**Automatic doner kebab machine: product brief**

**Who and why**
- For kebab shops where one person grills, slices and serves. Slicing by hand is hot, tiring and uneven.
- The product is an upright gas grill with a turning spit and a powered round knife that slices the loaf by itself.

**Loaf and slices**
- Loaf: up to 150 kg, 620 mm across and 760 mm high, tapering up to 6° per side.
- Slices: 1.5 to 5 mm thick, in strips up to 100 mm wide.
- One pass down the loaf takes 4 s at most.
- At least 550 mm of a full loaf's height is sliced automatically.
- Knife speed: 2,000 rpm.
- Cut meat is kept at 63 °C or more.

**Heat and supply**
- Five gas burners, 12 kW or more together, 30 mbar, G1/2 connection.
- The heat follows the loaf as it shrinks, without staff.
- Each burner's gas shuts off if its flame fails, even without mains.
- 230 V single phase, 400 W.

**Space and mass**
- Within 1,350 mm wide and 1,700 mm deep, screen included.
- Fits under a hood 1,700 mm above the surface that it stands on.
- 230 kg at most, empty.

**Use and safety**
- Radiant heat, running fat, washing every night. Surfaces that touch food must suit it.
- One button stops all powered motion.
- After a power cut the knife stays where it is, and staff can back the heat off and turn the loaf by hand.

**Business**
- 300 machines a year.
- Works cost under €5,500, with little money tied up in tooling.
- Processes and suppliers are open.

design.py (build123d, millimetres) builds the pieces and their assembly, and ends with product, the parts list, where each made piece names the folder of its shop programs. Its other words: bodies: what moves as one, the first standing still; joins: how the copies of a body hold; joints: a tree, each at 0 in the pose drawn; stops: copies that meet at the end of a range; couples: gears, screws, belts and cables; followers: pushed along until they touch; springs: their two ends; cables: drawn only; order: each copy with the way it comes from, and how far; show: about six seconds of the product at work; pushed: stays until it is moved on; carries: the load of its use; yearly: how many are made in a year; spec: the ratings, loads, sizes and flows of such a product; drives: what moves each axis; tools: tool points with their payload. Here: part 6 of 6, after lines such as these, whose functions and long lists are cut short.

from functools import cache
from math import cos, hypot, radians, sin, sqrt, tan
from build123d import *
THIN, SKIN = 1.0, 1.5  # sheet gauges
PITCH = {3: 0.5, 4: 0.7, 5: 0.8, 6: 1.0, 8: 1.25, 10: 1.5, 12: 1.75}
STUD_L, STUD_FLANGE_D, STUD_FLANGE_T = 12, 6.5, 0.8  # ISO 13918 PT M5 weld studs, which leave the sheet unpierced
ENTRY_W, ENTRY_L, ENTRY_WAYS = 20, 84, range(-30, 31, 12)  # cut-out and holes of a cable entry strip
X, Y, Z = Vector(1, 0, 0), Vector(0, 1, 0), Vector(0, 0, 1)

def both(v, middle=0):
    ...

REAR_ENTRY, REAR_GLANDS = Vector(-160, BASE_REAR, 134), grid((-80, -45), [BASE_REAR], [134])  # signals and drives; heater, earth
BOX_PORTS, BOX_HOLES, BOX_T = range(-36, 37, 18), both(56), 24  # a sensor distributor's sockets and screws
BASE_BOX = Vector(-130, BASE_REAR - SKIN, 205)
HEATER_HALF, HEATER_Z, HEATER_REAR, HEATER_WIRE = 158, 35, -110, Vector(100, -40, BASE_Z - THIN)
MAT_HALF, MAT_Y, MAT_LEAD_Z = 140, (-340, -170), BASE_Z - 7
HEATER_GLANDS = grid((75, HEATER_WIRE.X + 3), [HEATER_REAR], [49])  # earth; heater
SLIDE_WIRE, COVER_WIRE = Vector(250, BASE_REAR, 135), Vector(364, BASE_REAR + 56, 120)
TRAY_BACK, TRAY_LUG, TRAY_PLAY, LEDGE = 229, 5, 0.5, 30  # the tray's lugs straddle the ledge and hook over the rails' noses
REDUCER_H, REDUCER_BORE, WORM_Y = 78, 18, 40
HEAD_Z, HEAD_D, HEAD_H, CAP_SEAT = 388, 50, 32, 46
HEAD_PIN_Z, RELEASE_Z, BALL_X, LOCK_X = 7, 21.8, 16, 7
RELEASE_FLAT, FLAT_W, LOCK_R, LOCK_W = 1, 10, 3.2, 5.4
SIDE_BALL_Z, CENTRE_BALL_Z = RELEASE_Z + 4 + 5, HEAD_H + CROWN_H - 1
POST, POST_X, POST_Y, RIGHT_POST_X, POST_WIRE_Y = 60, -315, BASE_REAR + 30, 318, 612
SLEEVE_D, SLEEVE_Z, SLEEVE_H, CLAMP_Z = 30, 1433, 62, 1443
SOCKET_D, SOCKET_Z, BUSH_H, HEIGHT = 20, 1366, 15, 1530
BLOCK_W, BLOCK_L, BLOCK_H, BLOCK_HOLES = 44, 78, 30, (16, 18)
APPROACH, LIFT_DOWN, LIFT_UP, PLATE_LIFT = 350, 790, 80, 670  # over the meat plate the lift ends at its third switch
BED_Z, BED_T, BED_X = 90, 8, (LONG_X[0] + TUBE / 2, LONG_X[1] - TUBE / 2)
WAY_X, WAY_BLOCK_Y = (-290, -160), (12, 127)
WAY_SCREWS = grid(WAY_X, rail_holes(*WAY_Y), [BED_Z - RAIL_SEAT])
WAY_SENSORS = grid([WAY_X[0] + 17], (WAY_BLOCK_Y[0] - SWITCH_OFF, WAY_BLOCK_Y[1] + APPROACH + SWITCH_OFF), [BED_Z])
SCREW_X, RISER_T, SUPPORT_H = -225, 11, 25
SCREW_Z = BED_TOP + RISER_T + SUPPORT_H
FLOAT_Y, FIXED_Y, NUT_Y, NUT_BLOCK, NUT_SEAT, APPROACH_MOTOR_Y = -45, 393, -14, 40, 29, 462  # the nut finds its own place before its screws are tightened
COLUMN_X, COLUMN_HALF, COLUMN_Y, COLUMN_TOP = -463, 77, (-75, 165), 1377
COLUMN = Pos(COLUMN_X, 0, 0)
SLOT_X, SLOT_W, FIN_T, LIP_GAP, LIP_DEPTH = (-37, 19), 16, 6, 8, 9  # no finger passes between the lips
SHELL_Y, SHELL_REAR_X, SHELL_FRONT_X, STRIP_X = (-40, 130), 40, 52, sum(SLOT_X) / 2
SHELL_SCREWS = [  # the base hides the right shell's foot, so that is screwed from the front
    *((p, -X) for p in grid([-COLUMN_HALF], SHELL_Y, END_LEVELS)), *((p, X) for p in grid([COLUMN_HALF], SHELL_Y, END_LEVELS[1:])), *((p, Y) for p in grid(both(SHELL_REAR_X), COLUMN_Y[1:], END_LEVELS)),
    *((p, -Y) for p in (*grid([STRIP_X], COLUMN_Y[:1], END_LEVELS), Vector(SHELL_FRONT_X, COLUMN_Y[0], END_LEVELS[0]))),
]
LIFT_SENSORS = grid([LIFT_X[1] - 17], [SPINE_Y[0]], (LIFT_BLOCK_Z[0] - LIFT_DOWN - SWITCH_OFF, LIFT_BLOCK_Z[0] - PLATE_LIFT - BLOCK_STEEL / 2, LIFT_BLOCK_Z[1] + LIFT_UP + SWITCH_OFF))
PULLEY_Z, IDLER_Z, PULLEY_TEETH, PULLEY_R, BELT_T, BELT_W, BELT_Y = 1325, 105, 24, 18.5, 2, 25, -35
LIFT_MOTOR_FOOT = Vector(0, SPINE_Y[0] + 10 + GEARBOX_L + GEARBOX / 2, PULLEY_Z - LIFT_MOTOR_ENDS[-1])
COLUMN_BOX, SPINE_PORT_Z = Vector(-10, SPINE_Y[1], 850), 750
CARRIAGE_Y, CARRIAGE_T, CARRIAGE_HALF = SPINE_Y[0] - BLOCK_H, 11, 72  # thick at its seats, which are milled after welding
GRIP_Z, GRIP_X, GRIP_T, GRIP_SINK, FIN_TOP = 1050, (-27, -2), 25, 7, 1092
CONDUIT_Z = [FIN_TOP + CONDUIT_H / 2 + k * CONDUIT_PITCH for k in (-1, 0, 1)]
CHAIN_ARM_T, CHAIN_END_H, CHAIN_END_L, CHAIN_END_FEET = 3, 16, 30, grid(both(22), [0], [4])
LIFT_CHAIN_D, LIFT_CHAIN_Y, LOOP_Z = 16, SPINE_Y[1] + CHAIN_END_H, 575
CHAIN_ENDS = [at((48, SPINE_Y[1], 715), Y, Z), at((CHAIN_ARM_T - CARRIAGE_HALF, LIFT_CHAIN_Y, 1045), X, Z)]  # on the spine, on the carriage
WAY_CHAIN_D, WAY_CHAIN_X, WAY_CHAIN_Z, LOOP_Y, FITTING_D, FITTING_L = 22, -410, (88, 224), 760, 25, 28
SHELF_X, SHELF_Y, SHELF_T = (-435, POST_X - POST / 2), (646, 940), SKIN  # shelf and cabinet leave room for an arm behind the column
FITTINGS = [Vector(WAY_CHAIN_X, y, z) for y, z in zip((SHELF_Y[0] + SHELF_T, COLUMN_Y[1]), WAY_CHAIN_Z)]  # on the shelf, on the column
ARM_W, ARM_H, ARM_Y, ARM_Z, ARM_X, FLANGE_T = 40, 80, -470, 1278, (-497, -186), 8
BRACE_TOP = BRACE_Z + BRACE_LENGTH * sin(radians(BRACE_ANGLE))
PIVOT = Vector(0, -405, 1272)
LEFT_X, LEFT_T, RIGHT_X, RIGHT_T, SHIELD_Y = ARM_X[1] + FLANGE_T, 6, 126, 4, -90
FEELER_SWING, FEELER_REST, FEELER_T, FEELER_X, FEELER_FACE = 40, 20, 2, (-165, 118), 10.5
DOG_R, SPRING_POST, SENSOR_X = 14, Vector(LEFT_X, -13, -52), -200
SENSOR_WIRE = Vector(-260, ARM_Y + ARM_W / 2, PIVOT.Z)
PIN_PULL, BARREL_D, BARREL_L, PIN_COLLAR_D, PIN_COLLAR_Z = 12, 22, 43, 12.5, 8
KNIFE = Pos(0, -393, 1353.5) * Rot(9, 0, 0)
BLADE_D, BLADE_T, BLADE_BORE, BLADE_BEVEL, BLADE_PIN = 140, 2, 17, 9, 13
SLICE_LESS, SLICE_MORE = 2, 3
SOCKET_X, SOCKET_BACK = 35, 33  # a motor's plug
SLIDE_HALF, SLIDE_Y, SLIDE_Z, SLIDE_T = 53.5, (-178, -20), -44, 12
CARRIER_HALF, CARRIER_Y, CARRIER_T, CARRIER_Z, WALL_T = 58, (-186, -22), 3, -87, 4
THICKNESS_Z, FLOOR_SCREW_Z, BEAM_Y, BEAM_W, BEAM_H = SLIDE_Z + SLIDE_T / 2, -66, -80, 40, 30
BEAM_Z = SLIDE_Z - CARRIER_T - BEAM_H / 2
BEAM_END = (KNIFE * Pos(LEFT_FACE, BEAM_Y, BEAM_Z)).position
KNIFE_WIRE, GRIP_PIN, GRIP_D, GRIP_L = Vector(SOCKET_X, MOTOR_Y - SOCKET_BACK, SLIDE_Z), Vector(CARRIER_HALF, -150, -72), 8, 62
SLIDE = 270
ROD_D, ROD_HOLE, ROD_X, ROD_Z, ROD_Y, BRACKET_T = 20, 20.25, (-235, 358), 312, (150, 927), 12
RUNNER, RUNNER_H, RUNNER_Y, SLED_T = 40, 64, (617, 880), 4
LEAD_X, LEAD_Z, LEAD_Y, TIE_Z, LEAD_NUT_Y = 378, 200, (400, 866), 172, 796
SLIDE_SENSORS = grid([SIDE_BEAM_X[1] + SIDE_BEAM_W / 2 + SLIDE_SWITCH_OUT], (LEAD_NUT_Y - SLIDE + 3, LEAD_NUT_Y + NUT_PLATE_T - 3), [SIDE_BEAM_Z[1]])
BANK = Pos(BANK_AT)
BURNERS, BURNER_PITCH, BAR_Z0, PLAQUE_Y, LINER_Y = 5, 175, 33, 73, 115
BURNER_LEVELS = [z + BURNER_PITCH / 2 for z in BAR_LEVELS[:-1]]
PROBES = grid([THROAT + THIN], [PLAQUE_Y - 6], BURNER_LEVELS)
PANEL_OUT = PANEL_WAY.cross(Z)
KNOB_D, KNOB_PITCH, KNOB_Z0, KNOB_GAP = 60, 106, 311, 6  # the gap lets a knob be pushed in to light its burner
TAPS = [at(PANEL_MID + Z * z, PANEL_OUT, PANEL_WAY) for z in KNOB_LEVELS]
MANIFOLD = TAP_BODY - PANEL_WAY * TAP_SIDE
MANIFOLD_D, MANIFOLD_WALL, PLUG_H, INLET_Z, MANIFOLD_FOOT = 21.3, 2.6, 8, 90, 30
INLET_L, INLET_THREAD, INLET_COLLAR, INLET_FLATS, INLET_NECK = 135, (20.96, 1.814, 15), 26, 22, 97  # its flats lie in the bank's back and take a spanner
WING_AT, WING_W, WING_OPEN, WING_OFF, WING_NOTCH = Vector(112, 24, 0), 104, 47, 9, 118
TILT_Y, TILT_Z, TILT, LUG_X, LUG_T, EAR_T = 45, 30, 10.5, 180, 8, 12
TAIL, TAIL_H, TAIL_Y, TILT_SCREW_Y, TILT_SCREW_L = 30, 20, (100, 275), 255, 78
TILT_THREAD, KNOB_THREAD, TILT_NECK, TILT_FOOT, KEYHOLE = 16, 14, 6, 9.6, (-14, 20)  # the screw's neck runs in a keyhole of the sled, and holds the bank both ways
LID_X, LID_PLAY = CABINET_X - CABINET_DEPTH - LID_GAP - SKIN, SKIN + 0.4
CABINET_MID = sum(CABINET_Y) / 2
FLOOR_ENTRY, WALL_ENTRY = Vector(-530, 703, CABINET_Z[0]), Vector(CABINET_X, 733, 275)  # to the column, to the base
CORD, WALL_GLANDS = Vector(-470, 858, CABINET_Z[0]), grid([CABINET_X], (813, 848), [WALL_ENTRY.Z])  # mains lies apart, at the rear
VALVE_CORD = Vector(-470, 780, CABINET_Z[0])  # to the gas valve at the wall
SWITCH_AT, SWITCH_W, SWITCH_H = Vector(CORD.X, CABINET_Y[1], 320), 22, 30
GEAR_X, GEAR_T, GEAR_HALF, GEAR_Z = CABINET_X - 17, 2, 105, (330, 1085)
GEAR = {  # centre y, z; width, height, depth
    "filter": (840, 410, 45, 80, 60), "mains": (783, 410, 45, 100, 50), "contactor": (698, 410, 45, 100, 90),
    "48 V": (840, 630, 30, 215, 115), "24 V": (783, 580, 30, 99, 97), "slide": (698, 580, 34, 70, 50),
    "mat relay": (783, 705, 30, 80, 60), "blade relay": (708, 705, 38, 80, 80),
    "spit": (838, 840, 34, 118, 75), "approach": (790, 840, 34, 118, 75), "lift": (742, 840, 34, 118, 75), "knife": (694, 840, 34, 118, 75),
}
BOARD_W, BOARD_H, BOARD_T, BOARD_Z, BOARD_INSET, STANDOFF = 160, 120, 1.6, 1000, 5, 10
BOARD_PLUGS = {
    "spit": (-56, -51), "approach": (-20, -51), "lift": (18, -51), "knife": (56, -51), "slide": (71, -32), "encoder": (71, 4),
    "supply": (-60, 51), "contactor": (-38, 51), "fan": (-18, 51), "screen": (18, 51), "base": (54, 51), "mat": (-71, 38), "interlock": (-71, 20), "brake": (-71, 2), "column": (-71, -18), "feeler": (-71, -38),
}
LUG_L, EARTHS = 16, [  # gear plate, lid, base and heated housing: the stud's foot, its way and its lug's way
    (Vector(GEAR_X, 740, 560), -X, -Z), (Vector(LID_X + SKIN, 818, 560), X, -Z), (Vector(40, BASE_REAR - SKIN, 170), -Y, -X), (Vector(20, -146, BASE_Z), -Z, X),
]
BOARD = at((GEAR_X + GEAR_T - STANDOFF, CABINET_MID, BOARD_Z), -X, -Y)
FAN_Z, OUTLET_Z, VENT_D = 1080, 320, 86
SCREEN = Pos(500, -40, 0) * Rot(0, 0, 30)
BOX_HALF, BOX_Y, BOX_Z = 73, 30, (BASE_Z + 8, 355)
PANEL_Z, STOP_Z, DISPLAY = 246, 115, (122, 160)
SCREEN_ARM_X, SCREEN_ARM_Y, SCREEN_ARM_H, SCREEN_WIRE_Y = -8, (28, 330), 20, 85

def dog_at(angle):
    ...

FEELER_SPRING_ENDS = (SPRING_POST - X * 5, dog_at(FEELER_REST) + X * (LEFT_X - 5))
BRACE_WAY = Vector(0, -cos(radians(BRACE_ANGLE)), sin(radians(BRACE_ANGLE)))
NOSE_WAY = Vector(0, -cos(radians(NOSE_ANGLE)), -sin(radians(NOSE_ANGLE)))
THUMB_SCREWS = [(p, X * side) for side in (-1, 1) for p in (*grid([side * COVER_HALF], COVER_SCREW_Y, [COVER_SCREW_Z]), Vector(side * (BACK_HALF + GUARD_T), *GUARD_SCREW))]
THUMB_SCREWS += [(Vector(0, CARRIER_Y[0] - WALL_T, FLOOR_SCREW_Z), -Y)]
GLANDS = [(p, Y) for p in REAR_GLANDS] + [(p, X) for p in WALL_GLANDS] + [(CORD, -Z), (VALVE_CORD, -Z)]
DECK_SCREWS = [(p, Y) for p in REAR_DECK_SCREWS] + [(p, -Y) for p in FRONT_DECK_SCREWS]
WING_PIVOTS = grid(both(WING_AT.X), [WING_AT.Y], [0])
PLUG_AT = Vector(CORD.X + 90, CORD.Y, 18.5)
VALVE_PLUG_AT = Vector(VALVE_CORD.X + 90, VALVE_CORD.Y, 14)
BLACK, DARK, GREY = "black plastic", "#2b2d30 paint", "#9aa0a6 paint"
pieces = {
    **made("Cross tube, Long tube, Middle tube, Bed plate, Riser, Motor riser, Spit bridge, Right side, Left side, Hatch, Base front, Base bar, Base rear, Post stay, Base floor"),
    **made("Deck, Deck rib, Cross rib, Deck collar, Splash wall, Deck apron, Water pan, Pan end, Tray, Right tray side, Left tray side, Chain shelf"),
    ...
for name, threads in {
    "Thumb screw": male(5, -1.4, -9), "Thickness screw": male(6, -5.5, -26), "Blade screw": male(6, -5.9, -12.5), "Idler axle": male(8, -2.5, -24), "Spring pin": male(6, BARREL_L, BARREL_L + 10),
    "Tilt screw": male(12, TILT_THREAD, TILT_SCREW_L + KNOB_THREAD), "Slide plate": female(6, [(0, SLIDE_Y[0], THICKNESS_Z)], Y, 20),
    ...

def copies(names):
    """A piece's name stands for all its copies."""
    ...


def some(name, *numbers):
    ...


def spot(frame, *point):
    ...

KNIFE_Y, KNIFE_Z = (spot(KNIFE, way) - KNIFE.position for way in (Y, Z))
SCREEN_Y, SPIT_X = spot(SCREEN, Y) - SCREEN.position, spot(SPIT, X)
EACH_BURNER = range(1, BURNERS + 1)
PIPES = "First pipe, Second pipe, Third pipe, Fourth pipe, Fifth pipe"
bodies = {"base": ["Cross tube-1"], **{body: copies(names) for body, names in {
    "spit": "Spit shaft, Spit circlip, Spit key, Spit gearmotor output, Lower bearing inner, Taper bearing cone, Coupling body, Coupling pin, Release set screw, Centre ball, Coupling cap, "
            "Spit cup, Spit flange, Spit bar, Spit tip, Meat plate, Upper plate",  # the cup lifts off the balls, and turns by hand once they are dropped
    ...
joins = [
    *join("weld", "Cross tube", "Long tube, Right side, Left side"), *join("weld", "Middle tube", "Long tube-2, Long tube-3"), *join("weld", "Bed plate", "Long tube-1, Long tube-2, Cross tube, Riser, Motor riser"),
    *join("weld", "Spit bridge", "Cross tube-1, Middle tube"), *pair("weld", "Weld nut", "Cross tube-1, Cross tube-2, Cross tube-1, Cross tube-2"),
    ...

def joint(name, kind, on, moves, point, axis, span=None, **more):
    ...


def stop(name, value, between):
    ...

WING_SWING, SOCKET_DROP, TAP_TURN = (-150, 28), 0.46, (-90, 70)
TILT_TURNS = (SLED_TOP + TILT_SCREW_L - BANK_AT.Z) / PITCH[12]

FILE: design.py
joints = [
    joint("spit", "hinge", "base", "spit", Z * HEAD_Z, Z),
    joint("release", "hinge", "spit", "release", Z * (HEAD_Z + RELEASE_Z), X, holds_by=copies("Release set screw-1, Release shaft")),
    *[joint(f"drive ball {k + 1}", "slide", "spit", f"drive ball {k + 1}", (x, 0, HEAD_Z + SIDE_BALL_Z), Z, (RELEASE_FLAT - 4, 0)) for k, x in enumerate(both(BALL_X))],
    joint("top socket", "slide", "base", "socket", Z * CLAMP_Z, Z, (-SOCKET_DROP, 130), comes_out=True, holds_by=copies("Clamp screw, Top socket")),
    joint("approach", "slide", "base", "column", (SCREW_X, NUT_Y, BED_Z), Y, (0, APPROACH)),
    joint("ball screw", "hinge", "base", "ball screw", (SCREW_X, FIXED_Y, SCREW_Z), Y),
    joint("lift", "slide", "column", "arm", (COLUMN_X, CARRIAGE_Y, GRIP_Z), Z, (-LIFT_DOWN, LIFT_UP)),
    joint("pulley", "hinge", "column", "pulley", (COLUMN_X, BELT_Y, PULLEY_Z), Y),
    joint("idler", "hinge", "column", "idler", (COLUMN_X, BELT_Y, IDLER_Z), Y),
    joint("feeler", "hinge", "arm", "feeler", PIVOT, X, (-FEELER_SWING, 0), holds_by="load"),
    joint("spring pin", "slide", "arm", "spring pin", PIVOT + X * RIGHT_X, X, (0, PIN_PULL)),
    joint("thickness", "slide", "arm", "knife unit", spot(KNIFE, 0, BEAM_Y, SLIDE_Z), KNIFE_Y, (-SLICE_LESS, SLICE_MORE)),
    joint("thickness screw", "hinge", "arm", "thickness screw", spot(KNIFE, 0, CARRIER_Y[0], THICKNESS_Z), KNIFE_Y, (-360 * SLICE_MORE / PITCH[6], 360 * SLICE_LESS / PITCH[6]),
          holds_by=copies("Thickness washer, Thickness screw")),
    joint("knife", "hinge", "knife unit", "blade", KNIFE.position, KNIFE_Y),
    joint("burner slide", "slide", "base", "sled", (ROD_X[0], RUNNER_Y[0], ROD_Z), Y, (-SLIDE, 0)),
    joint("lead screw", "hinge", "base", "lead screw", (LEAD_X, LEAD_Y[1], LEAD_Z), Y),
    joint("tilt", "hinge", "sled", "burner bank", spot(BANK, 0, TILT_Y, TILT_Z), X, (0, TILT)),
    joint("tilt screw", "screw", "burner bank", "tilt screw", spot(BANK, 0, TILT_SCREW_Y, -TAIL_H / 2), -Z, (0, int(360 * TILT_TURNS)), pitch=PITCH[12]),
    joint("left wing", "hinge", "burner bank", "left wing", spot(BANK, WING_PIVOTS[0]), -Z, WING_SWING, holds_by=copies("Wave washer-1, Left wing")),
    joint("right wing", "hinge", "burner bank", "right wing", spot(BANK, WING_PIVOTS[1]), Z, WING_SWING, holds_by=copies("Wave washer-2, Right wing")),
    # A tap's spindle is also pushed in, to light the burner
    *[joint(f"gas tap {k}", "hinge", "burner bank", f"gas knob {k}", (BANK * tap).position, PANEL_OUT, TAP_TURN, holds_by=copies(f"Gas tap-{k}, Gas tap spindle-{k}")) for k, tap in zip(EACH_BURNER, TAPS)],
]
stops = [
    stop("top socket", -SOCKET_DROP, "Top socket, Spit tip"),
    stop("approach", 0, "Approach block-1, Approach buffer-1"), stop("approach", APPROACH, "Approach block-2, Approach buffer-2"),
    stop("lift", -LIFT_DOWN, "Lift block-1, Lift buffer-1"), stop("lift", LIFT_UP, "Lift block-2, Lift buffer-2"),
    stop("feeler", -FEELER_SWING, "Feeler dog, Left cheek"), stop("feeler", 0, "Feeler dog, Left cheek"),
    stop("spring pin", 0, "Ball knob, Pin barrel"), stop("spring pin", PIN_PULL, "Spring pin, Pin barrel"),
    stop("thickness", -SLICE_LESS, "Guide bush-1, Carrier"), stop("thickness", SLICE_MORE, "Guide bush-1, Carrier"),
    stop("burner slide", -SLIDE, "Nut plate, Tie rod collar"), stop("burner slide", 0, "Runner-4, Stop collar"),
    stop("tilt", 0, "Tail, Sled rib"),
]
BALL_LEAD, BELT_PITCH, SLIDE_LEAD = 5, 5, 3
couples = [
    {"follows": "ball screw", "drive": "approach", "ratio": -360 / BALL_LEAD, "between": copies("Ball screw, Ball nut"), "unit": True},
    {"follows": "lead screw", "drive": "burner slide", "ratio": -360 / SLIDE_LEAD, "between": copies("Lead screw, Lead nut"), "unit": True},
    {"follows": "pulley", "drive": "lift", "ratio": 360 / (PULLEY_TEETH * BELT_PITCH), "between": copies("Drive pulley, Belt clamp"), "belt": "Lift belt-1"},
    {"follows": "idler", "drive": "pulley", "between": copies("Idler pulley, Drive pulley"), "belt": "Lift belt-1"},
    {"follows": "thickness", "drive": "thickness screw", "ratio": -PITCH[6] / 360, "between": copies("Slide plate, Thickness screw")},
]
springs = [
    {"copy": "Pin spring-1", "from": ["spring pin", PIVOT + X * (RIGHT_X + PIN_COLLAR_Z)], "to": ["arm", PIVOT + X * (RIGHT_X + BARREL_L - 4)]},
    {"copy": "Feeler spring-1", "from": ["arm", PIVOT + FEELER_SPRING_ENDS[0]], "to": ["feeler", PIVOT + FEELER_SPRING_ENDS[1]]},
]
drives = [
    {"joint": "spit", "by": copies("Spit gearmotor, Spit gearmotor output"), "rated": 40, "peak": 60, "speed": 18},
    {"joint": "approach", "by": copies("Approach motor, Approach rotor"), "rated": 300, "peak": 300, "speed": 80},  # the driver's current limit spares the spit bar
    {"joint": "lift", "by": copies("Lift gearmotor, Lift gearmotor output"), "rated": 300, "peak": 420, "speed": 250, "brake": True},
    {"joint": "knife", "by": copies("Knife motor, Knife rotor"), "rated": 0.6, "peak": 1.2, "speed": 12000},
    {"joint": "burner slide", "by": copies("Slide gearmotor, Slide gearmotor output"), "rated": 150, "peak": 300, "speed": 10},
]


def cable(d, *runs, finish="black rubber"):
    """Each run is a body and the corners that lie on it; a corner is rounded to three diameters or more, or to its fourth number."""
    corners = [(body, Vector(tuple(p)[:3]), (*p, 3.4 * d)[3]) for body, *points in runs for p in points]
    ways = [b[1] - a[1] for a, b in zip(corners, corners[1:])]
    through = [[*corners[0][:2], ways[0].normalized()]]
    for k, (body, p, radius) in enumerate(corners[1:-1]):
        before, after = ways[k], ways[k + 1]
        room = min(before.length * (0.49 if k else 0.9), after.length * (0.49 if k < len(ways) - 2 else 0.9))
        back = min(room, radius * tan(radians(before.get_angle(after)) / 2) + 1)
        through += [[body, p - before.normalized() * back, before.normalized()], [body, p + after.normalized() * back, after.normalized()]]
    return {"d": d, "finish": finish, "through": [*through, [*corners[-1][:2], ways[-1].normalized()]]}


def terminal(name, k):
    """The k-th terminal of a unit in the cabinet, from below; from above if negative."""
    y, z, w, h, depth = GEAR[name]
    return Vector(GEAR_X - depth, y, z + range(18 - h // 2, h // 2 - 12, 10)[k])


def plug(name):
    return spot(BOARD, *BOARD_PLUGS[name], BOARD_T)


def out(p, x):
    """In front of a terminal, in the wiring plane at x."""
    return Vector(x, p.Y, p.Z)


def wire(a, b, x, finish="#3b5fa8 plastic"):
    return cable(3, ("base", a, out(a, x), out(b, x), b), finish=finish)


def on(frame, *points):
    return [spot(frame, *p) for p in points]


def base_socket(k, off=0):
    return BASE_BOX + Vector(BOX_PORTS[k], -BOX_T - off, 0)


def column_socket(k, off=0):
    return spot(COLUMN, COLUMN_BOX + Vector(0, BOX_T + off, BOX_PORTS[k]))


def to_base(start, k, y):
    """From a terminal through the k-th way of the cabinet's and the base's entry strips, as far as y."""
    wall, rear = WALL_ENTRY + Y * ENTRY_WAYS[k], REAR_ENTRY + X * ENTRY_WAYS[k]
    return [start, out(start, SIGNAL_X), out(wall, SIGNAL_X), out(wall, rear.X), (rear.X, wall.Y, rear.Z), (rear.X, y, rear.Z)]


def mains_to_base(start, k, y):
    """From a mains terminal through two glands of its own, as far as y."""
    wall, rear = WALL_GLANDS[k], REAR_GLANDS[k]
    return [start, out(start, MAINS_X + 10 * k), out(wall, MAINS_X + 10 * k), out(wall, rear.X), (rear.X, wall.Y, rear.Z), (rear.X, y, rear.Z)]


def chain_loop(dx=0, dz=0):
    """The approach chain's bend, for a cable that lies off its middle."""
    low, high = WAY_CHAIN_Z[0] + dz, WAY_CHAIN_Z[1] - dz
    return [(WAY_CHAIN_X + dx, LOOP_Y - dz, z, (high - low) / 2) for z in (low, high)]


def to_column(d, start, k, *beyond):
    """From a terminal through the k-th way of the cabinet's floor and the approach chain, into the column."""
    way, (dx, dz) = FLOOR_ENTRY + Y * ENTRY_WAYS[k], CHAIN_BUNDLE[k]
    x, y, z = way.X - dx, SHELF_Y[0] - 44 - dx, WAY_CHAIN_Z[0] + dz
    fixed = ("base", start, out(start, way.X), way + Z * 80, way - Z * 50, (x, way.Y, z), (x, y, z), (WAY_CHAIN_X + dx, y, z), *chain_loop(dx, dz))
    inside = Vector(WAY_CHAIN_X + dx, 130 - 9 * k, WAY_CHAIN_Z[1] - dz)
    return cable(d, fixed, ("column", inside, inside + Z * 400), *beyond)


def lift_loop(dy=0):
    """The lift chain's bend."""
    return [(p.X, p.Y + dy, LOOP_Z, (LIFT_CHAIN[0].X - LIFT_CHAIN[1].X) / 2) for p in LIFT_CHAIN]


def to_arm(dy, z):
    """Through the lift's chain, along the chain arm, through the conduit and the brace, into the arm."""
    fixed, moving = (p + Y * dy for p in LIFT_CHAIN)
    x, rise = SLOT_X[0], BRACE_TOP + z - CONDUIT_Z[1]
    tied = on(COLUMN, (-69, 58, z), (-69, -41, z), (x, -53, z), (x, -86, z), (x + 18, -115, z), (STRIP_X, ARM_Y + 45, rise - 6), (STRIP_X, ARM_Y + 4, rise))
    return ("column", fixed + Vector(0, 45, 80), fixed + Z * 80, *lift_loop(dy)), ("arm", moving + Z * 22, *tied)


def lug(k, off=0):
    foot, up, way = EARTHS[k - 1]
    return foot + up * (STUD_FLANGE_T + 2.5) + way * (LUG_L + off)


def earth_wire(d, *points):
    return cable(d, ("base", *points), finish="#8fbf3a plastic")


def lift_switch_lead(k, switch):
    """Inside the spine, and out through its grommet."""
    port, socket = COLUMN_BOX.X + 4 * (k - 1), column_socket(k + 1, 16 + 5 * k)
    inside = on(COLUMN, [switch + Y * 26], (switch.X, 24, switch.Z), (port, 24, SPINE_PORT_Z), (port, socket.Y, SPINE_PORT_Z))
    return cable(3, ("column", *inside, socket, column_socket(k + 1)))


MAINS_X, POWER_X, SIGNAL_X, BROWN = -500, -524, -548, "#6b4a2e plastic"
CHAIN_BUNDLE = [(-4.5, 0), (2, 2), (3, -3), (-2, -6.2), (-2, 6), (6, 3.5)]
LIFT_CHAIN = [spot(COLUMN * end, 0, 0, CHAIN_END_H) for end in CHAIN_ENDS]
SWITCH_IN, SWITCH_OUT = (SWITCH_AT + Vector(0, -14, z) for z in both(SWITCH_H / 2))
EARTH_GLAND, MAT_GLAND = HEATER_GLANDS
APPROACH_SOCKET = Vector(SCREW_X + SOCKET_X, APPROACH_MOTOR_Y + SOCKET_BACK + 8, SCREW_Z)
# Supply rails
#   230 V 3 A    cord > main switch > mains filter (fuses) > mains terminals > both supplies, and through the mat relay the heater mat (1.3 A), whose cable has its own glands, the last in the sealed heater box, and no joint in the base
#   48 V 7.3 A   drive supply > safety contactor > knife driver (6 A peak) and three stepper drivers (4 A a phase)
#   24 V 3.2 A   control supply > main board > screen, limit switches, fan and the coils of contactor and mat relay; 5 V is made on the board
#   24 V, safe   control supply > safety contactor > slide driver (1.2 A peak), the blade relay's coil and the gas valve at the wall (8 W); main board > another contact > the board's SAFE rail > lift brake
#                the brake's return runs through two switches in series: the controller's, and an interlock that needs no program. This opens when the drive supply's
#                DC OK contact drops, when the lift driver loses its feed or lets go of the motor, or when their plug is pulled
#   earth        cord > mains filter > mains terminals > studs on the gear plate and the lid; by a wire of its own > studs on the base and the heated housing
# Loads and their cables
#   spit, approach and lift motors: each its driver, by a screened hybrid cable of 4 phase and 6 encoder cores with a plug at the motor
#   knife motor with Hall sensors: knife driver, the three phases through the blade relay, by two FEP cables (3 x 0.5 mm2 and 5 x 0.14 mm2) through both chains, the brace and the arm, with one plug at the motor
#   slide motor with encoder: slide driver, 2 + 4 cores; its terminals pass the encoder's two channels on to the main board
#   approach and slide switches: base distributor, trunk of 6 cores, main board; lift switches: column distributor, trunk of 5 cores, main board
#   lift brake (2 cores), its interlock (2 to the drive supply's DC OK contact, 2 to the lift driver's brake output), feeler's angle sensor (3) and screen (24 V and RS-485, 4): each its own plug on the main board
#   stop button: its two channels run in a cable of their own to the safety contactor, which cuts all five drives, lets the brake close, drops the blade relay and shuts the gas valve
#   each thermocouple holds its own gas tap open, with no supply
# An energy chain is drawn as a plain sleeve round its cables
cables = [
    cable(9, ("base", PLUG_AT, (CORD.X, CORD.Y, PLUG_AT.Z), CORD + Z * 15, SWITCH_IN)),
    cable(5, ("base", VALVE_PLUG_AT, (VALVE_CORD.X, VALVE_CORD.Y, VALVE_PLUG_AT.Z), VALVE_CORD + Z * 40, out(terminal("contactor", 5), POWER_X), terminal("contactor", 5))),
    cable(3, ("base", SWITCH_OUT, SWITCH_OUT + Z * 22, out(terminal("filter", 0), -490), terminal("filter", 0)), finish=BROWN),
    *[wire(terminal(*a), terminal(*b), x, BROWN) for a, b, x in ((("filter", 1), ("mains", 0), -475), (("mains", 1), ("48 V", 0), POWER_X), (("mains", 2), ("24 V", 0), -510), (("mains", 3), ("mat relay", 0), -505))],
    wire(terminal("48 V", -1), terminal("contactor", 0), POWER_X - 6), wire(terminal("contactor", -1), terminal("knife", 0), POWER_X + 22),
    *[wire(terminal(a, 1), terminal(b, 0), -485) for a, b in (("knife", "lift"), ("lift", "approach"), ("approach", "spit"))],
    wire(terminal("24 V", -1), plug("supply"), POWER_X), wire(terminal("24 V", 2), terminal("contactor", 2), POWER_X + 12), wire(terminal("contactor", 3), terminal("slide", 0), POWER_X + 18),
    wire(terminal("contactor", 4), plug("contactor"), POWER_X + 6), *[wire(terminal(axis, -1), plug(axis), -485) for axis in ("spit", "approach", "lift", "knife")],
    wire(terminal("lift", -2), plug("interlock"), -505), wire(terminal("48 V", -2), plug("interlock"), POWER_X - 12),
    wire(terminal("slide", -1), plug("slide"), -492), wire(terminal("slide", 2), plug("encoder"), -497),
    wire(plug("mat"), terminal("mat relay", -1), -485), wire(terminal("knife", 3), terminal("blade relay", 0), -490), wire(terminal("slide", 0), terminal("blade relay", -1), -495),
    cable(3, ("base", plug("fan"), out(plug("fan"), -470), (LID_X + 60, CABINET_MID, FAN_Z), (LID_X + SKIN + 25, CABINET_MID, FAN_Z))),
    wire(terminal("filter", -1), terminal("mains", 4), -470, "#8fbf3a plastic"),
    earth_wire(3, terminal("mains", 6), terminal("mains", 6) - X * 20, lug(1, 50) - X * 65, lug(1, 50), lug(1)),
    earth_wire(3, lug(1), lug(1, 30), (-440, CABINET_MID - 20, 500), (-540, 788, 480), lug(2, 50), lug(2)),
    earth_wire(4, *mains_to_base(terminal("mains", 5), 1, 558), lug(3, 60) - Y * 12, lug(3, 30), lug(3)),
    earth_wire(3, lug(3), lug(3, 18), lug(3, 18) - Y * 150 + Z * 25, (HEATER_WIRE.X - 4, 300, 195), HEATER_WIRE + Vector(-4, 0, 131),
               out(EARTH_GLAND + Y * 70, HEATER_WIRE.X - 4), EARTH_GLAND + Y * 38, (EARTH_GLAND.X, lug(4).Y, EARTH_GLAND.Z), lug(4, 12), lug(4)),
    cable(6, ("base", *mains_to_base(terminal("mat relay", 1), 0, 440), (HEATER_WIRE.X + 3, 300, 205), HEATER_WIRE + Vector(3, 0, 141),
              (MAT_GLAND.X, HEATER_WIRE.Y, MAT_GLAND.Z), MAT_GLAND - Y * 16, (MAT_GLAND.X, MAT_Y[1] + 16, MAT_LEAD_Z), (MAT_GLAND.X, MAT_Y[1], MAT_LEAD_Z)), finish="#b5482e rubber"),
    cable(8, ("base", *to_base(terminal("approach", 3), 0, APPROACH_SOCKET.Y))),
    cable(6, ("base", *to_base(plug("base"), 1, 538), base_socket(0, 27), base_socket(0))),
    cable(8, ("base", *to_base(terminal("spit", 3), 2, 490), (0, 470, 185), (215, 300, 141), (215, WORM_Y, 141), (170, WORM_Y, 141))),

    *[cable(5, ("base", *to_base(start, k, turn), (0, turn, 180), (250 + side, 300 + side, 150), (250 + side, 300 + side, 50),
                *on(SCREEN, (SCREEN_ARM_X + side, 397, 53), (SCREEN_ARM_X + side, SCREEN_WIRE_Y, 55), (SCREEN_ARM_X + side, SCREEN_WIRE_Y, z), (SCREEN_ARM_X + side, y, z))))
      for start, k, turn, side, y, z in ((plug("screen"), 3, 508, -4, BOX_Y + 34, PANEL_Z - 50), (terminal("contactor", 1), 4, 520, 4, BOX_Y + 38, STOP_Z))],
    cable(5, ("base", *to_base(terminal("slide", 1), 5, 532), (0, 532, 180), SLIDE_WIRE + Vector(2, -58, 0), (SLIDE_WIRE.X + 2, POST_WIRE_Y, SLIDE_WIRE.Z), (284, POST_WIRE_Y, COVER_WIRE.Z), (COVER_WIRE.X, POST_WIRE_Y, COVER_WIRE.Z),
              COVER_WIRE + Y * 24, (LEAD_X, 700, TIE_Z - 7), (LEAD_X, 815, TIE_Z - 7), (LEAD_X, 845, 140), (LEAD_X, LEAD_Y[1] + 4.5, 140)), finish="#9aa0a6 rubber"),
    *[cable(3, ("base", base_socket(k + 1), base_socket(k + 1, 60 - 8 * k), (s.X, s.Y, BASE_BOX.Z), s + Z * 26)) for k, s in enumerate(WAY_SENSORS)],
    cable(3, ("base", base_socket(3), base_socket(3, 35), SLIDE_SENSORS[0] - X * 80, SLIDE_SENSORS[0] - X * 26)),
    cable(3, ("base", base_socket(4), base_socket(4, 20), (200, 545, BASE_BOX.Z), SLIDE_WIRE + Vector(-3, -45, 0), SLIDE_WIRE + Vector(-3, 80, 0), SLIDE_SENSORS[1] - Vector(42, 100, 0), SLIDE_SENSORS[1] - X * 42, SLIDE_SENSORS[1] - X * 26)),
    cable(WAY_CHAIN_D, ("base", FITTINGS[0] + Y * FITTING_L, *chain_loop()), ("column", FITTINGS[1] + Y * FITTING_L), finish=BLACK),
    cable(LIFT_CHAIN_D, ("column", LIFT_CHAIN[0] - Z * CHAIN_END_L / 2, *lift_loop()), ("arm", LIFT_CHAIN[1] - Z * CHAIN_END_L / 2), finish=BLACK),
    to_column(8, terminal("lift", 3), 0, ("column", *on(COLUMN, *([LIFT_MOTOR_FOOT + Vector(10, 6, z)] for z in (-100, 0))))),
    *[to_column(4, terminal(*pole), k, *to_arm(dy, z), ("arm", (-380, ARM_Y + 4 + side, ARM_Z + 3), BEAM_END + Vector(-60, side, 0), *on(KNIFE, (8, BEAM_Y + side, BEAM_Z), (KNIFE_WIRE.X, KNIFE_WIRE.Y + side, BEAM_Z - 6))),
                ("knife unit", spot(KNIFE, KNIFE_WIRE.X, KNIFE_WIRE.Y + side, -7))) for pole, k, dy, z, side in ((("blade relay", 2), 1, 4.1, CONDUIT_Z[0], 2.1), (("knife", 4), 5, 0, CONDUIT_Z[1], -2.1))],
    to_column(5, plug("column"), 2, ("column", column_socket(0, 45), column_socket(0))),
    to_column(4, plug("brake"), 3, ("column", *on(COLUMN, *([LIFT_MOTOR_FOOT + Vector(-4, 14, z)] for z in (-100, 0))))),
    to_column(3, plug("feeler"), 4, *to_arm(-3.6, CONDUIT_Z[2]), ("arm", (SENSOR_WIRE.X, ARM_Y + 4, PIVOT.Z), PIVOT + X * SENSOR_WIRE.X, PIVOT + X * (SENSOR_X - 16))),
    *[lift_switch_lead(k, s) for k, s in enumerate(LIFT_SENSORS)],
    *[cable(3, ("burner bank", *on(BANK, [p + X * 16], [p + X * (36 + 5 * k)], (p.X + 36 + 5 * k, 150, p.Z), [tap.position - PANEL_OUT * 100], [tap.position - PANEL_OUT * 76])), finish="copper") for k, (p, tap) in enumerate(zip(PROBES, TAPS))],
]


def put(names, *moves, **more):
    """Moves lead from the place outward."""
    way = {"path": list(moves)} if len(moves) > 1 else {"from": moves[0].normalized(), "travel": round(moves[0].length)} if moves else {}
    return {"put": copies(names), **way, **more}


def group(name, *steps):
    return {"group": name, "steps": list(steps)}


def each(name, ways, travel):
    """One step for every way that the copies of a screw come from."""
    return [put(", ".join(c for c, w in zip(copies(name), ways) if w == way), way * travel) for k, way in enumerate(ways) if way not in ways[:k]]


def gland(k):
    up = GLANDS[k - 1][1]
    return put(f"Cable gland-{k}", up * 30), put(f"Gland nut-{k}", -up * 10)


def fitting(k):
    return put(f"Chain fitting-{k}", Y * 15), put(f"Chain fitting nut-{k}", -Y * 12)


def with_nuts(name, *numbers):
    return group(name.lower(), put(name), *[put(f"Cover nut-{k}", (KNIFE.position - spot(KNIFE, THUMB_SCREWS[k - 1][1])) * 10) for k in numbers])


def earth(k):
    return [put(f"Earth {name}-{k}", EARTHS[k - 1][1] * 15) for name in ("lug", "lock washer", "nut")]


def runner(k):
    return group(f"runner {k}", put(f"Runner-{k}"), put(f"Runner bush-{k}", Y * 45))


COVERED = [k + 1 for k, s in enumerate(WAY_SCREWS) if any(abs(s.Y - y) < BLOCK_L / 2 + 5 for y in WAY_BLOCK_Y)]  # the blocks are slid aside for these rail screws
order = [
    # Frame
    put("Cross tube-1"), put("Long tube", Y * 50), put("Cross tube-2", Y * 50), put("Middle tube", Z * 50), put("Bed plate", Z * 50), put("Riser, Motor riser, Spit bridge", Z * 50), put("Weld nut", -Z * 20),
    group("base front", put("Base front"), put("Base bar", Y * 30)), put("@base front", -Y * 50), put("Post stay", Z * 50), put("Base rear", Y * 50), put("Earth stud-3", -Y * 20), put("Left side", -X * 50), put("Right side", X * 50),
    put("Support post, Right post", Y * 50), put("Support crank", Z * 80), put("Support nose", -Y * 80), put("Nose cap", NOSE_WAY * 20), put("Bar stud", Z * 30), put("Post cap", Z * 20),
    put("Cable cover", X * 50), put("Beam pad", X * 30), put("Cabinet hanger, Chain shelf", -X * 30), *fitting(1),
    put("Screen arm", -Z * 30), put("Arm cap-1", -SCREEN_Y * 20), put("Screen post", Z * 30), put("Arm cap-2", Z * 20), put("Screen hood", Z * 30), put("Hood roof", Z * 30), put("Spanner stud", SCREEN_Y * 20),
    put("Foot nut", -Z * 20), put("Foot pad, Foot stem", -Z * 50), *gland(1), *gland(2), put("Cable entry-1", Y * 12), put("Base distributor", -Y * 30), put("Base distributor screw", -Y * 20),
    put("Grommet-1", Y * 10), put("Tube grommet-1", -X * 10), put("Tube grommet-2", X * 10, -Z * 80), put("Grommet-2", Y * 10), *earth(3),
    # Spit drive
    group("spit bearing", put("Spit housing"), put("Lower bearing outer, Lower bearing inner", -Z * 20), put("Taper bearing cup, Taper bearing cone", Z * 30), put("Spit shaft", Z * 290),
          put("Spit circlip", -Z * 90), put("Spit seal", Z * 30)),
    put("@spit bearing", Z * 100), put("Spit housing screw", -Z * 20), put("Spit key", X * 20), put("Spit gearmotor, Spit gearmotor output", -Z * 130), put("Reducer screw", Z * 20),
    # Approach axis
    *[group(f"rail {k}", put(f"Approach rail-{k}"), put(f"Approach block-{2 * k - 1}", -Y * 85), put(f"Approach block-{2 * k}", Y * 435)) for k in (1, 2)], put("@rail 1", -Z * 40), put("@rail 2", -Z * 40),
    put(some("Approach rail screw", *(k + 1 for k in range(len(WAY_SCREWS)) if k + 1 not in COVERED)), -Z * 30),
    put(some("Approach rail screw", *COVERED) + ", Approach limit switch", -Z * 30, aside={name: Y * 250 for name in copies("Approach block")}),
    put("Approach buffer, " + some("Buffer sleeve", 1, 2, 3, 4), -Z * 30), put(some("Buffer screw", 1, 2, 3, 4), -Z * 40),
    group("ball screw", put("Ball screw, Ball nut"), put("Nut bracket", Y * 460), put("Ball nut screw", -Y * 25), put("Fixed support", Y * 70), put("Floating support", -Y * 30), put("Approach coupling", Y * 45)),
    put("@ball screw", Z * 250), put("Support screw", Z * 45), put("Approach motor, Approach rotor", Y * 22, Z * 250), put("Approach motor screw", Y * 15),
    put("Column shoe", -Z * 60), put("Shoe screw, Nut bracket screw", -Z * 50), put("Base floor", -Z * 20), put("Floor screw", -Z * 15), put("Floor grommet", -Z * 10), put("Hatch", -X * 20), put("Hatch screw", -X * 12),
    group("deck", put("Deck"), put("Deck rib, Cross rib, Deck collar", Z * 20), put("Splash wall", Y * 20), put("Deck apron", -Z * 20)), put("@deck", Z * 200),
    *each("Deck screw", [up for _, up in DECK_SCREWS], 12), put("V-ring", Z * 160),
    group("drive head", put("Coupling body"), put("Release shaft", X * 55), put("Release set screw", -Y * 25), put("Drive ball, Centre ball", Z * 20), put("Coupling cap", Z * 15)),
    put("@drive head", Z * 20), put("Coupling pin", -Y * 55),
    # Column
    put("Column floor", Z * 20), put("Tensioner", Z * 20), put("Jack screw", -Z * 65), put("Spine", Z * 70), put("Spine screw", -Z * 60),
    put("Lift gearmotor, Lift gearmotor output", Y * 110), put("Lift motor screw", -Y * 20), put("Lift rail", -Y * 20), put("Lift rail screw", -Y * 35),
    put("Lift block-1, Lift block-3", Z * 450), put("Lift block-2, Lift block-4", Z * 250),
    put("Lift buffer, Lift limit switch, " + some("Buffer sleeve", 5, 6, 7, 8), -Y * 30), put(some("Buffer screw", 5, 6, 7, 8), -Y * 40),
    put("Drive pulley", -Y * 35), put("Pulley set screw", -X * 15), put("Idler pulley, Idler sleeve", -Y * 20), put("Idler axle", -Y * 60),
    put("Lift belt", in_place="wound"),  # an endless belt, laid over the slack idler
    put("Column distributor, Spine grommet, Chain end-1", Y * 20), put("Column distributor screw, Chain end screw-1, Chain end screw-2", Y * 15),
    group("arm", put("Lift carriage"), put("Fin", -Y * 20), put("Conduit", Z * 30), put("Chain arm", Y * 20), put("Brace", BRACE_WAY * 80), put("Fin web", -Y * 20), put("Arm", -Y * 20), put("Arm end", -X * 20), put("Arm flange", X * 20),
          put("Tube grommet-3", Y * 10), put("Arm bush", X * 20), put("Belt clamp", Y * 20), put("Belt clamp screw", Y * 35)),
    put("@arm", -Y * 140), put("Carriage screw", -Y * 20), put("Chain end-2", Y * 30), put("Chain end screw-3, Chain end screw-4", X * 12),
    group("slot strip", put("Slot strip"), put("Slot lip-2, Slot lip-3", Y * 15)), put("@slot strip", Z * 1330),
    group("right shell", put("Right shell"), put("Slot lip-4", Y * 15), *fitting(2)), put("@right shell", Z * 1330),
    group("left shell", put("Left shell"), put("Filter hood", -Y * 20), put("Slot lip-1", Y * 15)), put("@left shell", -X * 90),
    put("Column cap", Z * 20), put("Cap screw, Eye screw", Z * 30), *each("Shell screw", [up for _, up in SHELL_SCREWS], 12),
    # Head
    group("cradle", put("Left cheek"), put("Cradle beam, Splash shield", X * 20), put("Right cheek", X * 20), put("Carrier", KNIFE_Z * 80), put("Carrier wall", -KNIFE_Y * 20), put("Pin barrel, Grip pin", X * 20),
          put("Feeler bearing outer, Feeler bearing inner", X * 10), put("Spring post", -X * 15)),
    put("@cradle", X * 20), put("Cheek screw", X * 20),
    group("feeler hub", put("Feeler hub"), put("Feeler dog", -X * 10)), put("@feeler hub", X * 35), put("Feeler spring", -X * 15),
    group("angle sensor", put("Sensor bracket"), put("Angle sensor, Angle sensor shaft", -X * 25), put("Sensor nut", X * 20)),
    put("@angle sensor", -X * 30), put("Sensor bracket screw", -X * 12), put("Hub set screw", -dog_at(FEELER_REST).normalized() * 12),
    put("Pin spring", -X * 41, Y * 80), put("Spring pin", -X * 54, Y * 80), put("Ball knob", X * 15),
    put("Feeler", X * 6.5, Y * 60, aside={name: X * PIN_PULL for name in copies("Spring pin, Ball knob")}),
    with_nuts("Cover bracket", 1, 2, 4, 5), with_nuts("Back plate", 3, 6), with_nuts("Carrier floor", 7),
    group("knife unit", put("Spindle housing"), put("Spindle bearing outer-2, Spindle bearing inner-2", KNIFE_Y * 45), put("Bearing spacer, Spindle spacer", KNIFE_Y * 40), put("Spindle bearing outer-1, Spindle bearing inner-1", KNIFE_Y * 20),
          put("Bore circlip", KNIFE_Y * 15), put("Spindle seal", KNIFE_Y * 12), put("Spindle", KNIFE_Y * 65), put("Spindle circlip", -KNIFE_Y * 45), put("Knife coupling", -KNIFE_Y * 40), put("Knife motor, Knife rotor", -KNIFE_Y * 25), put("Knife motor screw", -KNIFE_Y * 75),
          put("@cover bracket", -KNIFE_Z * 30), put("Slide plate", -KNIFE_Z * 20), put("Spindle housing screw", -KNIFE_Z * 25), put("@back plate", KNIFE_Y * 40), put("Back plate screw", KNIFE_Y * 20),
          put("Blade pin, Guard rest", KNIFE_Y * 10), put("Blade", KNIFE_Y * 10), put("Blade screw", KNIFE_Y * 15)),
    put("@knife unit", KNIFE_Z * 140), put("Guide bush", -KNIFE_Z * 10), put("Guide screw", -KNIFE_Z * 20), put("Thickness washer", -KNIFE_Y * 10), put("Thickness screw", -KNIFE_Y * 30), put("Thickness clip", KNIFE_Z * 25),
    put("@carrier floor", -KNIFE_Z * 32, -KNIFE_Y * 100), group("motor cover", put("Motor cover"), put("Cover strip", -KNIFE_Y * 20)), put("@motor cover", KNIFE_Z * 100),
    put("Blade guard", KNIFE_Z * 14, KNIFE_Y * 50), put("Grip cap", X * 55),
    *each("Thumb screw", [spot(KNIFE, up) - KNIFE.position for _, up in THUMB_SCREWS], 12),
    # Cabinet and screen
    group("gear plate", put("Gear plate"), put("Earth stud-1", -X * 20), put("Standoff", X * 20)),
    group("cabinet", put("Cabinet"), put("Cabinet nut", Y * 10), put("Cabinet top", Z * 20), put("Cabinet floor", -Z * 20), put("@gear plate", -X * 200), *[step for k in (3, 4, 5, 6) for step in gland(k)],
          put("Cable entry-2", X * 12), put("Cable entry-3", -Z * 12),
          put("Mains filter, Mains terminals, Safety contactor, Mat relay, Blade relay, Drive supply, Control supply, Stepper driver, Knife driver, Slide driver, Main board", -X * 200), put("Gear screw, Board screw", -X * 15),
          *earth(1), put("Main switch, Main switch rocker", Y * 30)),
    put("@cabinet", Y * 40), put("Cabinet screw", -Y * 15),
    group("cabinet lid", put("Cabinet lid"), put("Earth stud-2", X * 20), *earth(2), put("Lid gasket, Fan", X * 40), put("Fan filter, Outlet grille", -X * 10), put("Fan screw, Outlet screw", -X * 15)),
    put("@cabinet lid", -X * 40), *each("Lid screw", [-Z, -Z, Z, Z], 12),
    group("screen", put("Screen box"), put("Screen grommet", -Z * 10), put("Touch panel, Touch panel glass, Stop switch, Stop button", -SCREEN_Y * 45), put("Panel clip-1", Z * 5, SCREEN_Y * 100),
          put("Panel clip-2", -Z * 5, SCREEN_Y * 100)),
    put("@screen", -SCREEN_Y * 120), put("Screen box screw", SCREEN_Y * 12),
    put("Mains plug, Valve plug", Z * 20), put("Blade spanner", SCREEN_Y * 15), put("Spanner nut", SCREEN_Y * 12),
    # Burner slide
    *[runner(k) for k in (1, 2, 3, 4)],
    group("left way", put("Side beam"), put("Left bracket-1", -Y * 20), put("Left bracket-2", Y * 20)), put("@left way", Z * 100), put("Beam screw-1, Beam screw-2", X * 25),
    put("@runner 1", Z * 70), put("@runner 2", Z * 70), put("Guide rod-1", Y * 790), put("Rod set screw-1, Rod set screw-2", Z * 15),
    group("right way", put("Guide rod-2"), put("@runner 3", -Y * 500), put("@runner 4", Y * 80), put("Stop collar", Y * 35), put("Right bracket-1", -Y * 20), put("Right bracket-2", Y * 20), put("Drive beam", X * 20),
          put("Rod set screw-3, Rod set screw-4", Z * 15), put("Screw hanger, Motor hanger", -Z * 20), put("Tie rod collar", -Z * 20), put("Tie rod", -Y * 480), put("Motor guard", X * 20),
          put("Lead screw bush-1", -Y * 12), put("Lead screw bush-2", Y * 12), put("Slide limit switch", X * 30)),
    put("@right way", X * 60), put("Beam screw-3, Beam screw-4", X * 25),
    group("sled", put("Sled"), put("Sled rib", Z * 20), put("Arm cap-3, Arm cap-4", Z * 30), put("Tilt lug", Z * 30), put("Nut plate", -Z * 50), put("Lead nut", -Y * 20), put("Lead nut screw", -Y * 15)),
    put("@sled", X * 17, Z * 200), put("Runner screw", Z * 20),
    group("rod guard", put("Rod guard"), put("Rod guard nut", -Z * 10)), put("@rod guard", -X * 60, -Z * 100), put("Rod guard screw", Z * 15),
    group("slide drive", put("Slide gearmotor, Slide gearmotor output"), put("Slide coupling", -Y * 20), put("Lead screw", -Y * 20)), put("@slide drive", Y * 480), put("Slide motor screw", Y * 40), put("Thrust collar", -Y * 15),
    # Burner bank
    group("gas rail", put("Manifold"), put("Manifold plug-1", -Z * 15), put("Manifold plug-2", Z * 15), put("Gas inlet", Y * 10),
          put("Saddle seal", -PANEL_OUT * 15), put("Gas tap, Gas tap spindle", -PANEL_OUT * 30), put("Tap strap", PANEL_OUT * 30), put("Tap screw", -PANEL_OUT * 30)),
    group("burners", put("Liner"), put("Burner, Burner plaque", -Y * 60), put("Burner screw", Y * 15)),
    group("bank top", put("Bank top"), put("Pivot nut-3, Pivot nut-4", -Z * 10)),
    group("burner bank", put("Bank sole"), put("Pivot nut-1, Pivot nut-2, Tilt ear, Bank beam", Z * 20), put("Tail", -Z * 20),
          put("Left reflector, Right reflector", Z * 20), put("Crossbar", -Y * 80), put("Bank side", -X * 40), put("Knob panel", X * 40), put("@bank top", Z * 20),
          put("Pull handle", PANEL_OUT * 20), *[put(name, -PANEL_OUT * 35, Z * 20, Y * 150) for name in ("Handle plate", "Handle screw")], put("Left wing, Right wing", -Y * 60), put("Wave washer", -Y * 30),
          *each("Wing screw", [-Z, -Z, Z, Z], 15), *[put(f"Wing nut-{k + 1}", (Z, -Z)[k // 2] * 12, -Y.rotate(Axis.Z, both(WING_OPEN + 10)[k % 2]) * 150) for k in range(4)],
          put("@burners", Y * 140), put("Liner screw", Y * 15), put("Thermocouple", X * 50, Y * 200), put("Manifold spacer", Z * 30, Y * 150),
          put("@gas rail", -PANEL_OUT * (22 + KNOB_GAP), Y * 150), put("Manifold screw", Z * 15), put("Manifold foot screw", -Z * 45),
          put(PIPES, Y * 60), put("Gas knob", PANEL_OUT * 20), put("Bank back", Y * 60), put("Bank back screw", Y * 12), put("Tilt screw", Z * 90), put("Tilt knob", Z * 20)),
    put("@burner bank", Y * KEYHOLE[0], Z * 70), *each("Tilt pin", [-X, X], 55),
    # Front, spit and top support
    group("heater box", put("Heater box"), *each("Heater box end", [-X, X], 20), put("Heater rim", Z * 20), put("Heater gasket", Z * 10), put("Heater gland", Y * 30), put("Heater gland nut", -Y * 20, Z * 40)),
    group("front housing", put("Front housing"), *each("Housing side", [-X, X], 20), put("Housing bar", -Y * 35, Z * 80), put("Left tray rail, Right tray rail", Z * 20), put("Heater box stud, Earth stud-4", -Z * 20),
          *earth(4), put("Heater mat, Heater box spacer", -Z * 15), put("@heater box", -Z * 20), put("Heater box nut", -Z * 12)),
    put("@front housing", -Y * 30), put("Housing screw", -Y * 45, Z * 120),
    group("water pan", put("Water pan"), put("Pan end-1", -X * 20), put("Pan end-2", X * 20)), put("@water pan", Z * 180),
    group("tray", put("Tray"), put("Left tray side", -X * 20), put("Right tray side", X * 20)), put("@tray", Z * (TRAY_LUG + 1), -Y * 330),
    group("top bar", put("Top bar"), put("Socket sleeve", Z * 40)), put("@top bar", Z * 30), put("Dome nut", Z * 15),
    group("spit", put("Spit cup"), put("Spit flange", Z * 20), put("Spit bar", Z * 20), put("Spit tip", Z * 20)), put("@spit", Z * 30, X * 200),
    put("Meat plate", SPIT_X * 240), put("Upper plate", -SPIT_X * 200, -Y * 700),
    group("top socket", put("Top socket"), put("Socket bush", -Z * 20)), put("@top socket", Z * 135), put("Clamp screw", X * 10),
]

product = {
    "name": "Doner kebab slicing robot with five gas burners",
    "yearly": 300,
    "pieces": pieces,
    "bodies": bodies,
    "joins": joins,
    "joints": joints,
    "stops": stops,
    "couples": couples,
    "followers": [{"joint": "tilt", "between": copies("Tilt screw, Sled"), "pushed": True},  # the screw's shoulder lifts the bank's tail, and its foot draws it down
                  *[{"joint": f"drive ball {k}", "between": copies(f"Drive ball-{k}, Release shaft"), "toward": -1} for k in (1, 2)]],
    "springs": springs,
    "drives": drives,
    "tools": [{"on": "Blade-1", "at": spot(KNIFE, 0, 0, -BLADE_D / 2 + 1), "payload_kg": 1}],
    "carries": [{"on": ["Upper plate-1"], "newtons": 1500}],
    "cables": cables,
    "order": order,
    "show": [
        {"move": {"burner slide": -150, "tilt screw": 2880, "approach": 200, "spit": 40}, "seconds": 1.2},
        {"move": {"lift": -PLATE_LIFT, "feeler": -FEELER_REST, "knife": 3600, "spit": 45}, "seconds": 1.8},
        {"move": {"approach": 120, "feeler": 0, "knife": 4320, "spit": 70}, "seconds": 0.5},
        {"move": {"lift": 0, "knife": 5400, "spit": 130}, "seconds": 1},
        {"move": {"approach": 300, "feeler": -FEELER_REST, "knife": 6120, "spit": 150}, "seconds": 0.5},
        {"move": {"lift": -PLATE_LIFT, "knife": 9000, "spit": 180}, "seconds": 1.5},
    ],
    "spec": {
        "grams": 201000, "volts": 230, "watts": 400, "size": [None, None, HEIGHT], "mates": [["Gas inlet-1", "G1/2"]], "rpm": 2000,
        "work": [{"drive": "lift", "by": "motor", "out": "lift", "travel": LIFT_DOWN + LIFT_UP, "newtons": 30, "rated": 300}],
        "hot": {"Heater mat-1": 80, **dict.fromkeys(copies("Burner"), 300), **dict.fromkeys(copies("Burner plaque"), 850)},
        "flows": [{"of": "gas", "bar": 0.03, "in": spot(BANK, MANIFOLD + Vector(0, INLET_L, INLET_Z)), "out": spot(BANK, 0, LINER_Y, z), "open": {f"gas tap {k}": 0}, "shut": {f"gas tap {k}": TAP_TURN[0]}, "bore": 3}
                  for k, z in zip(EACH_BURNER, BURNER_LEVELS)],
    },
}
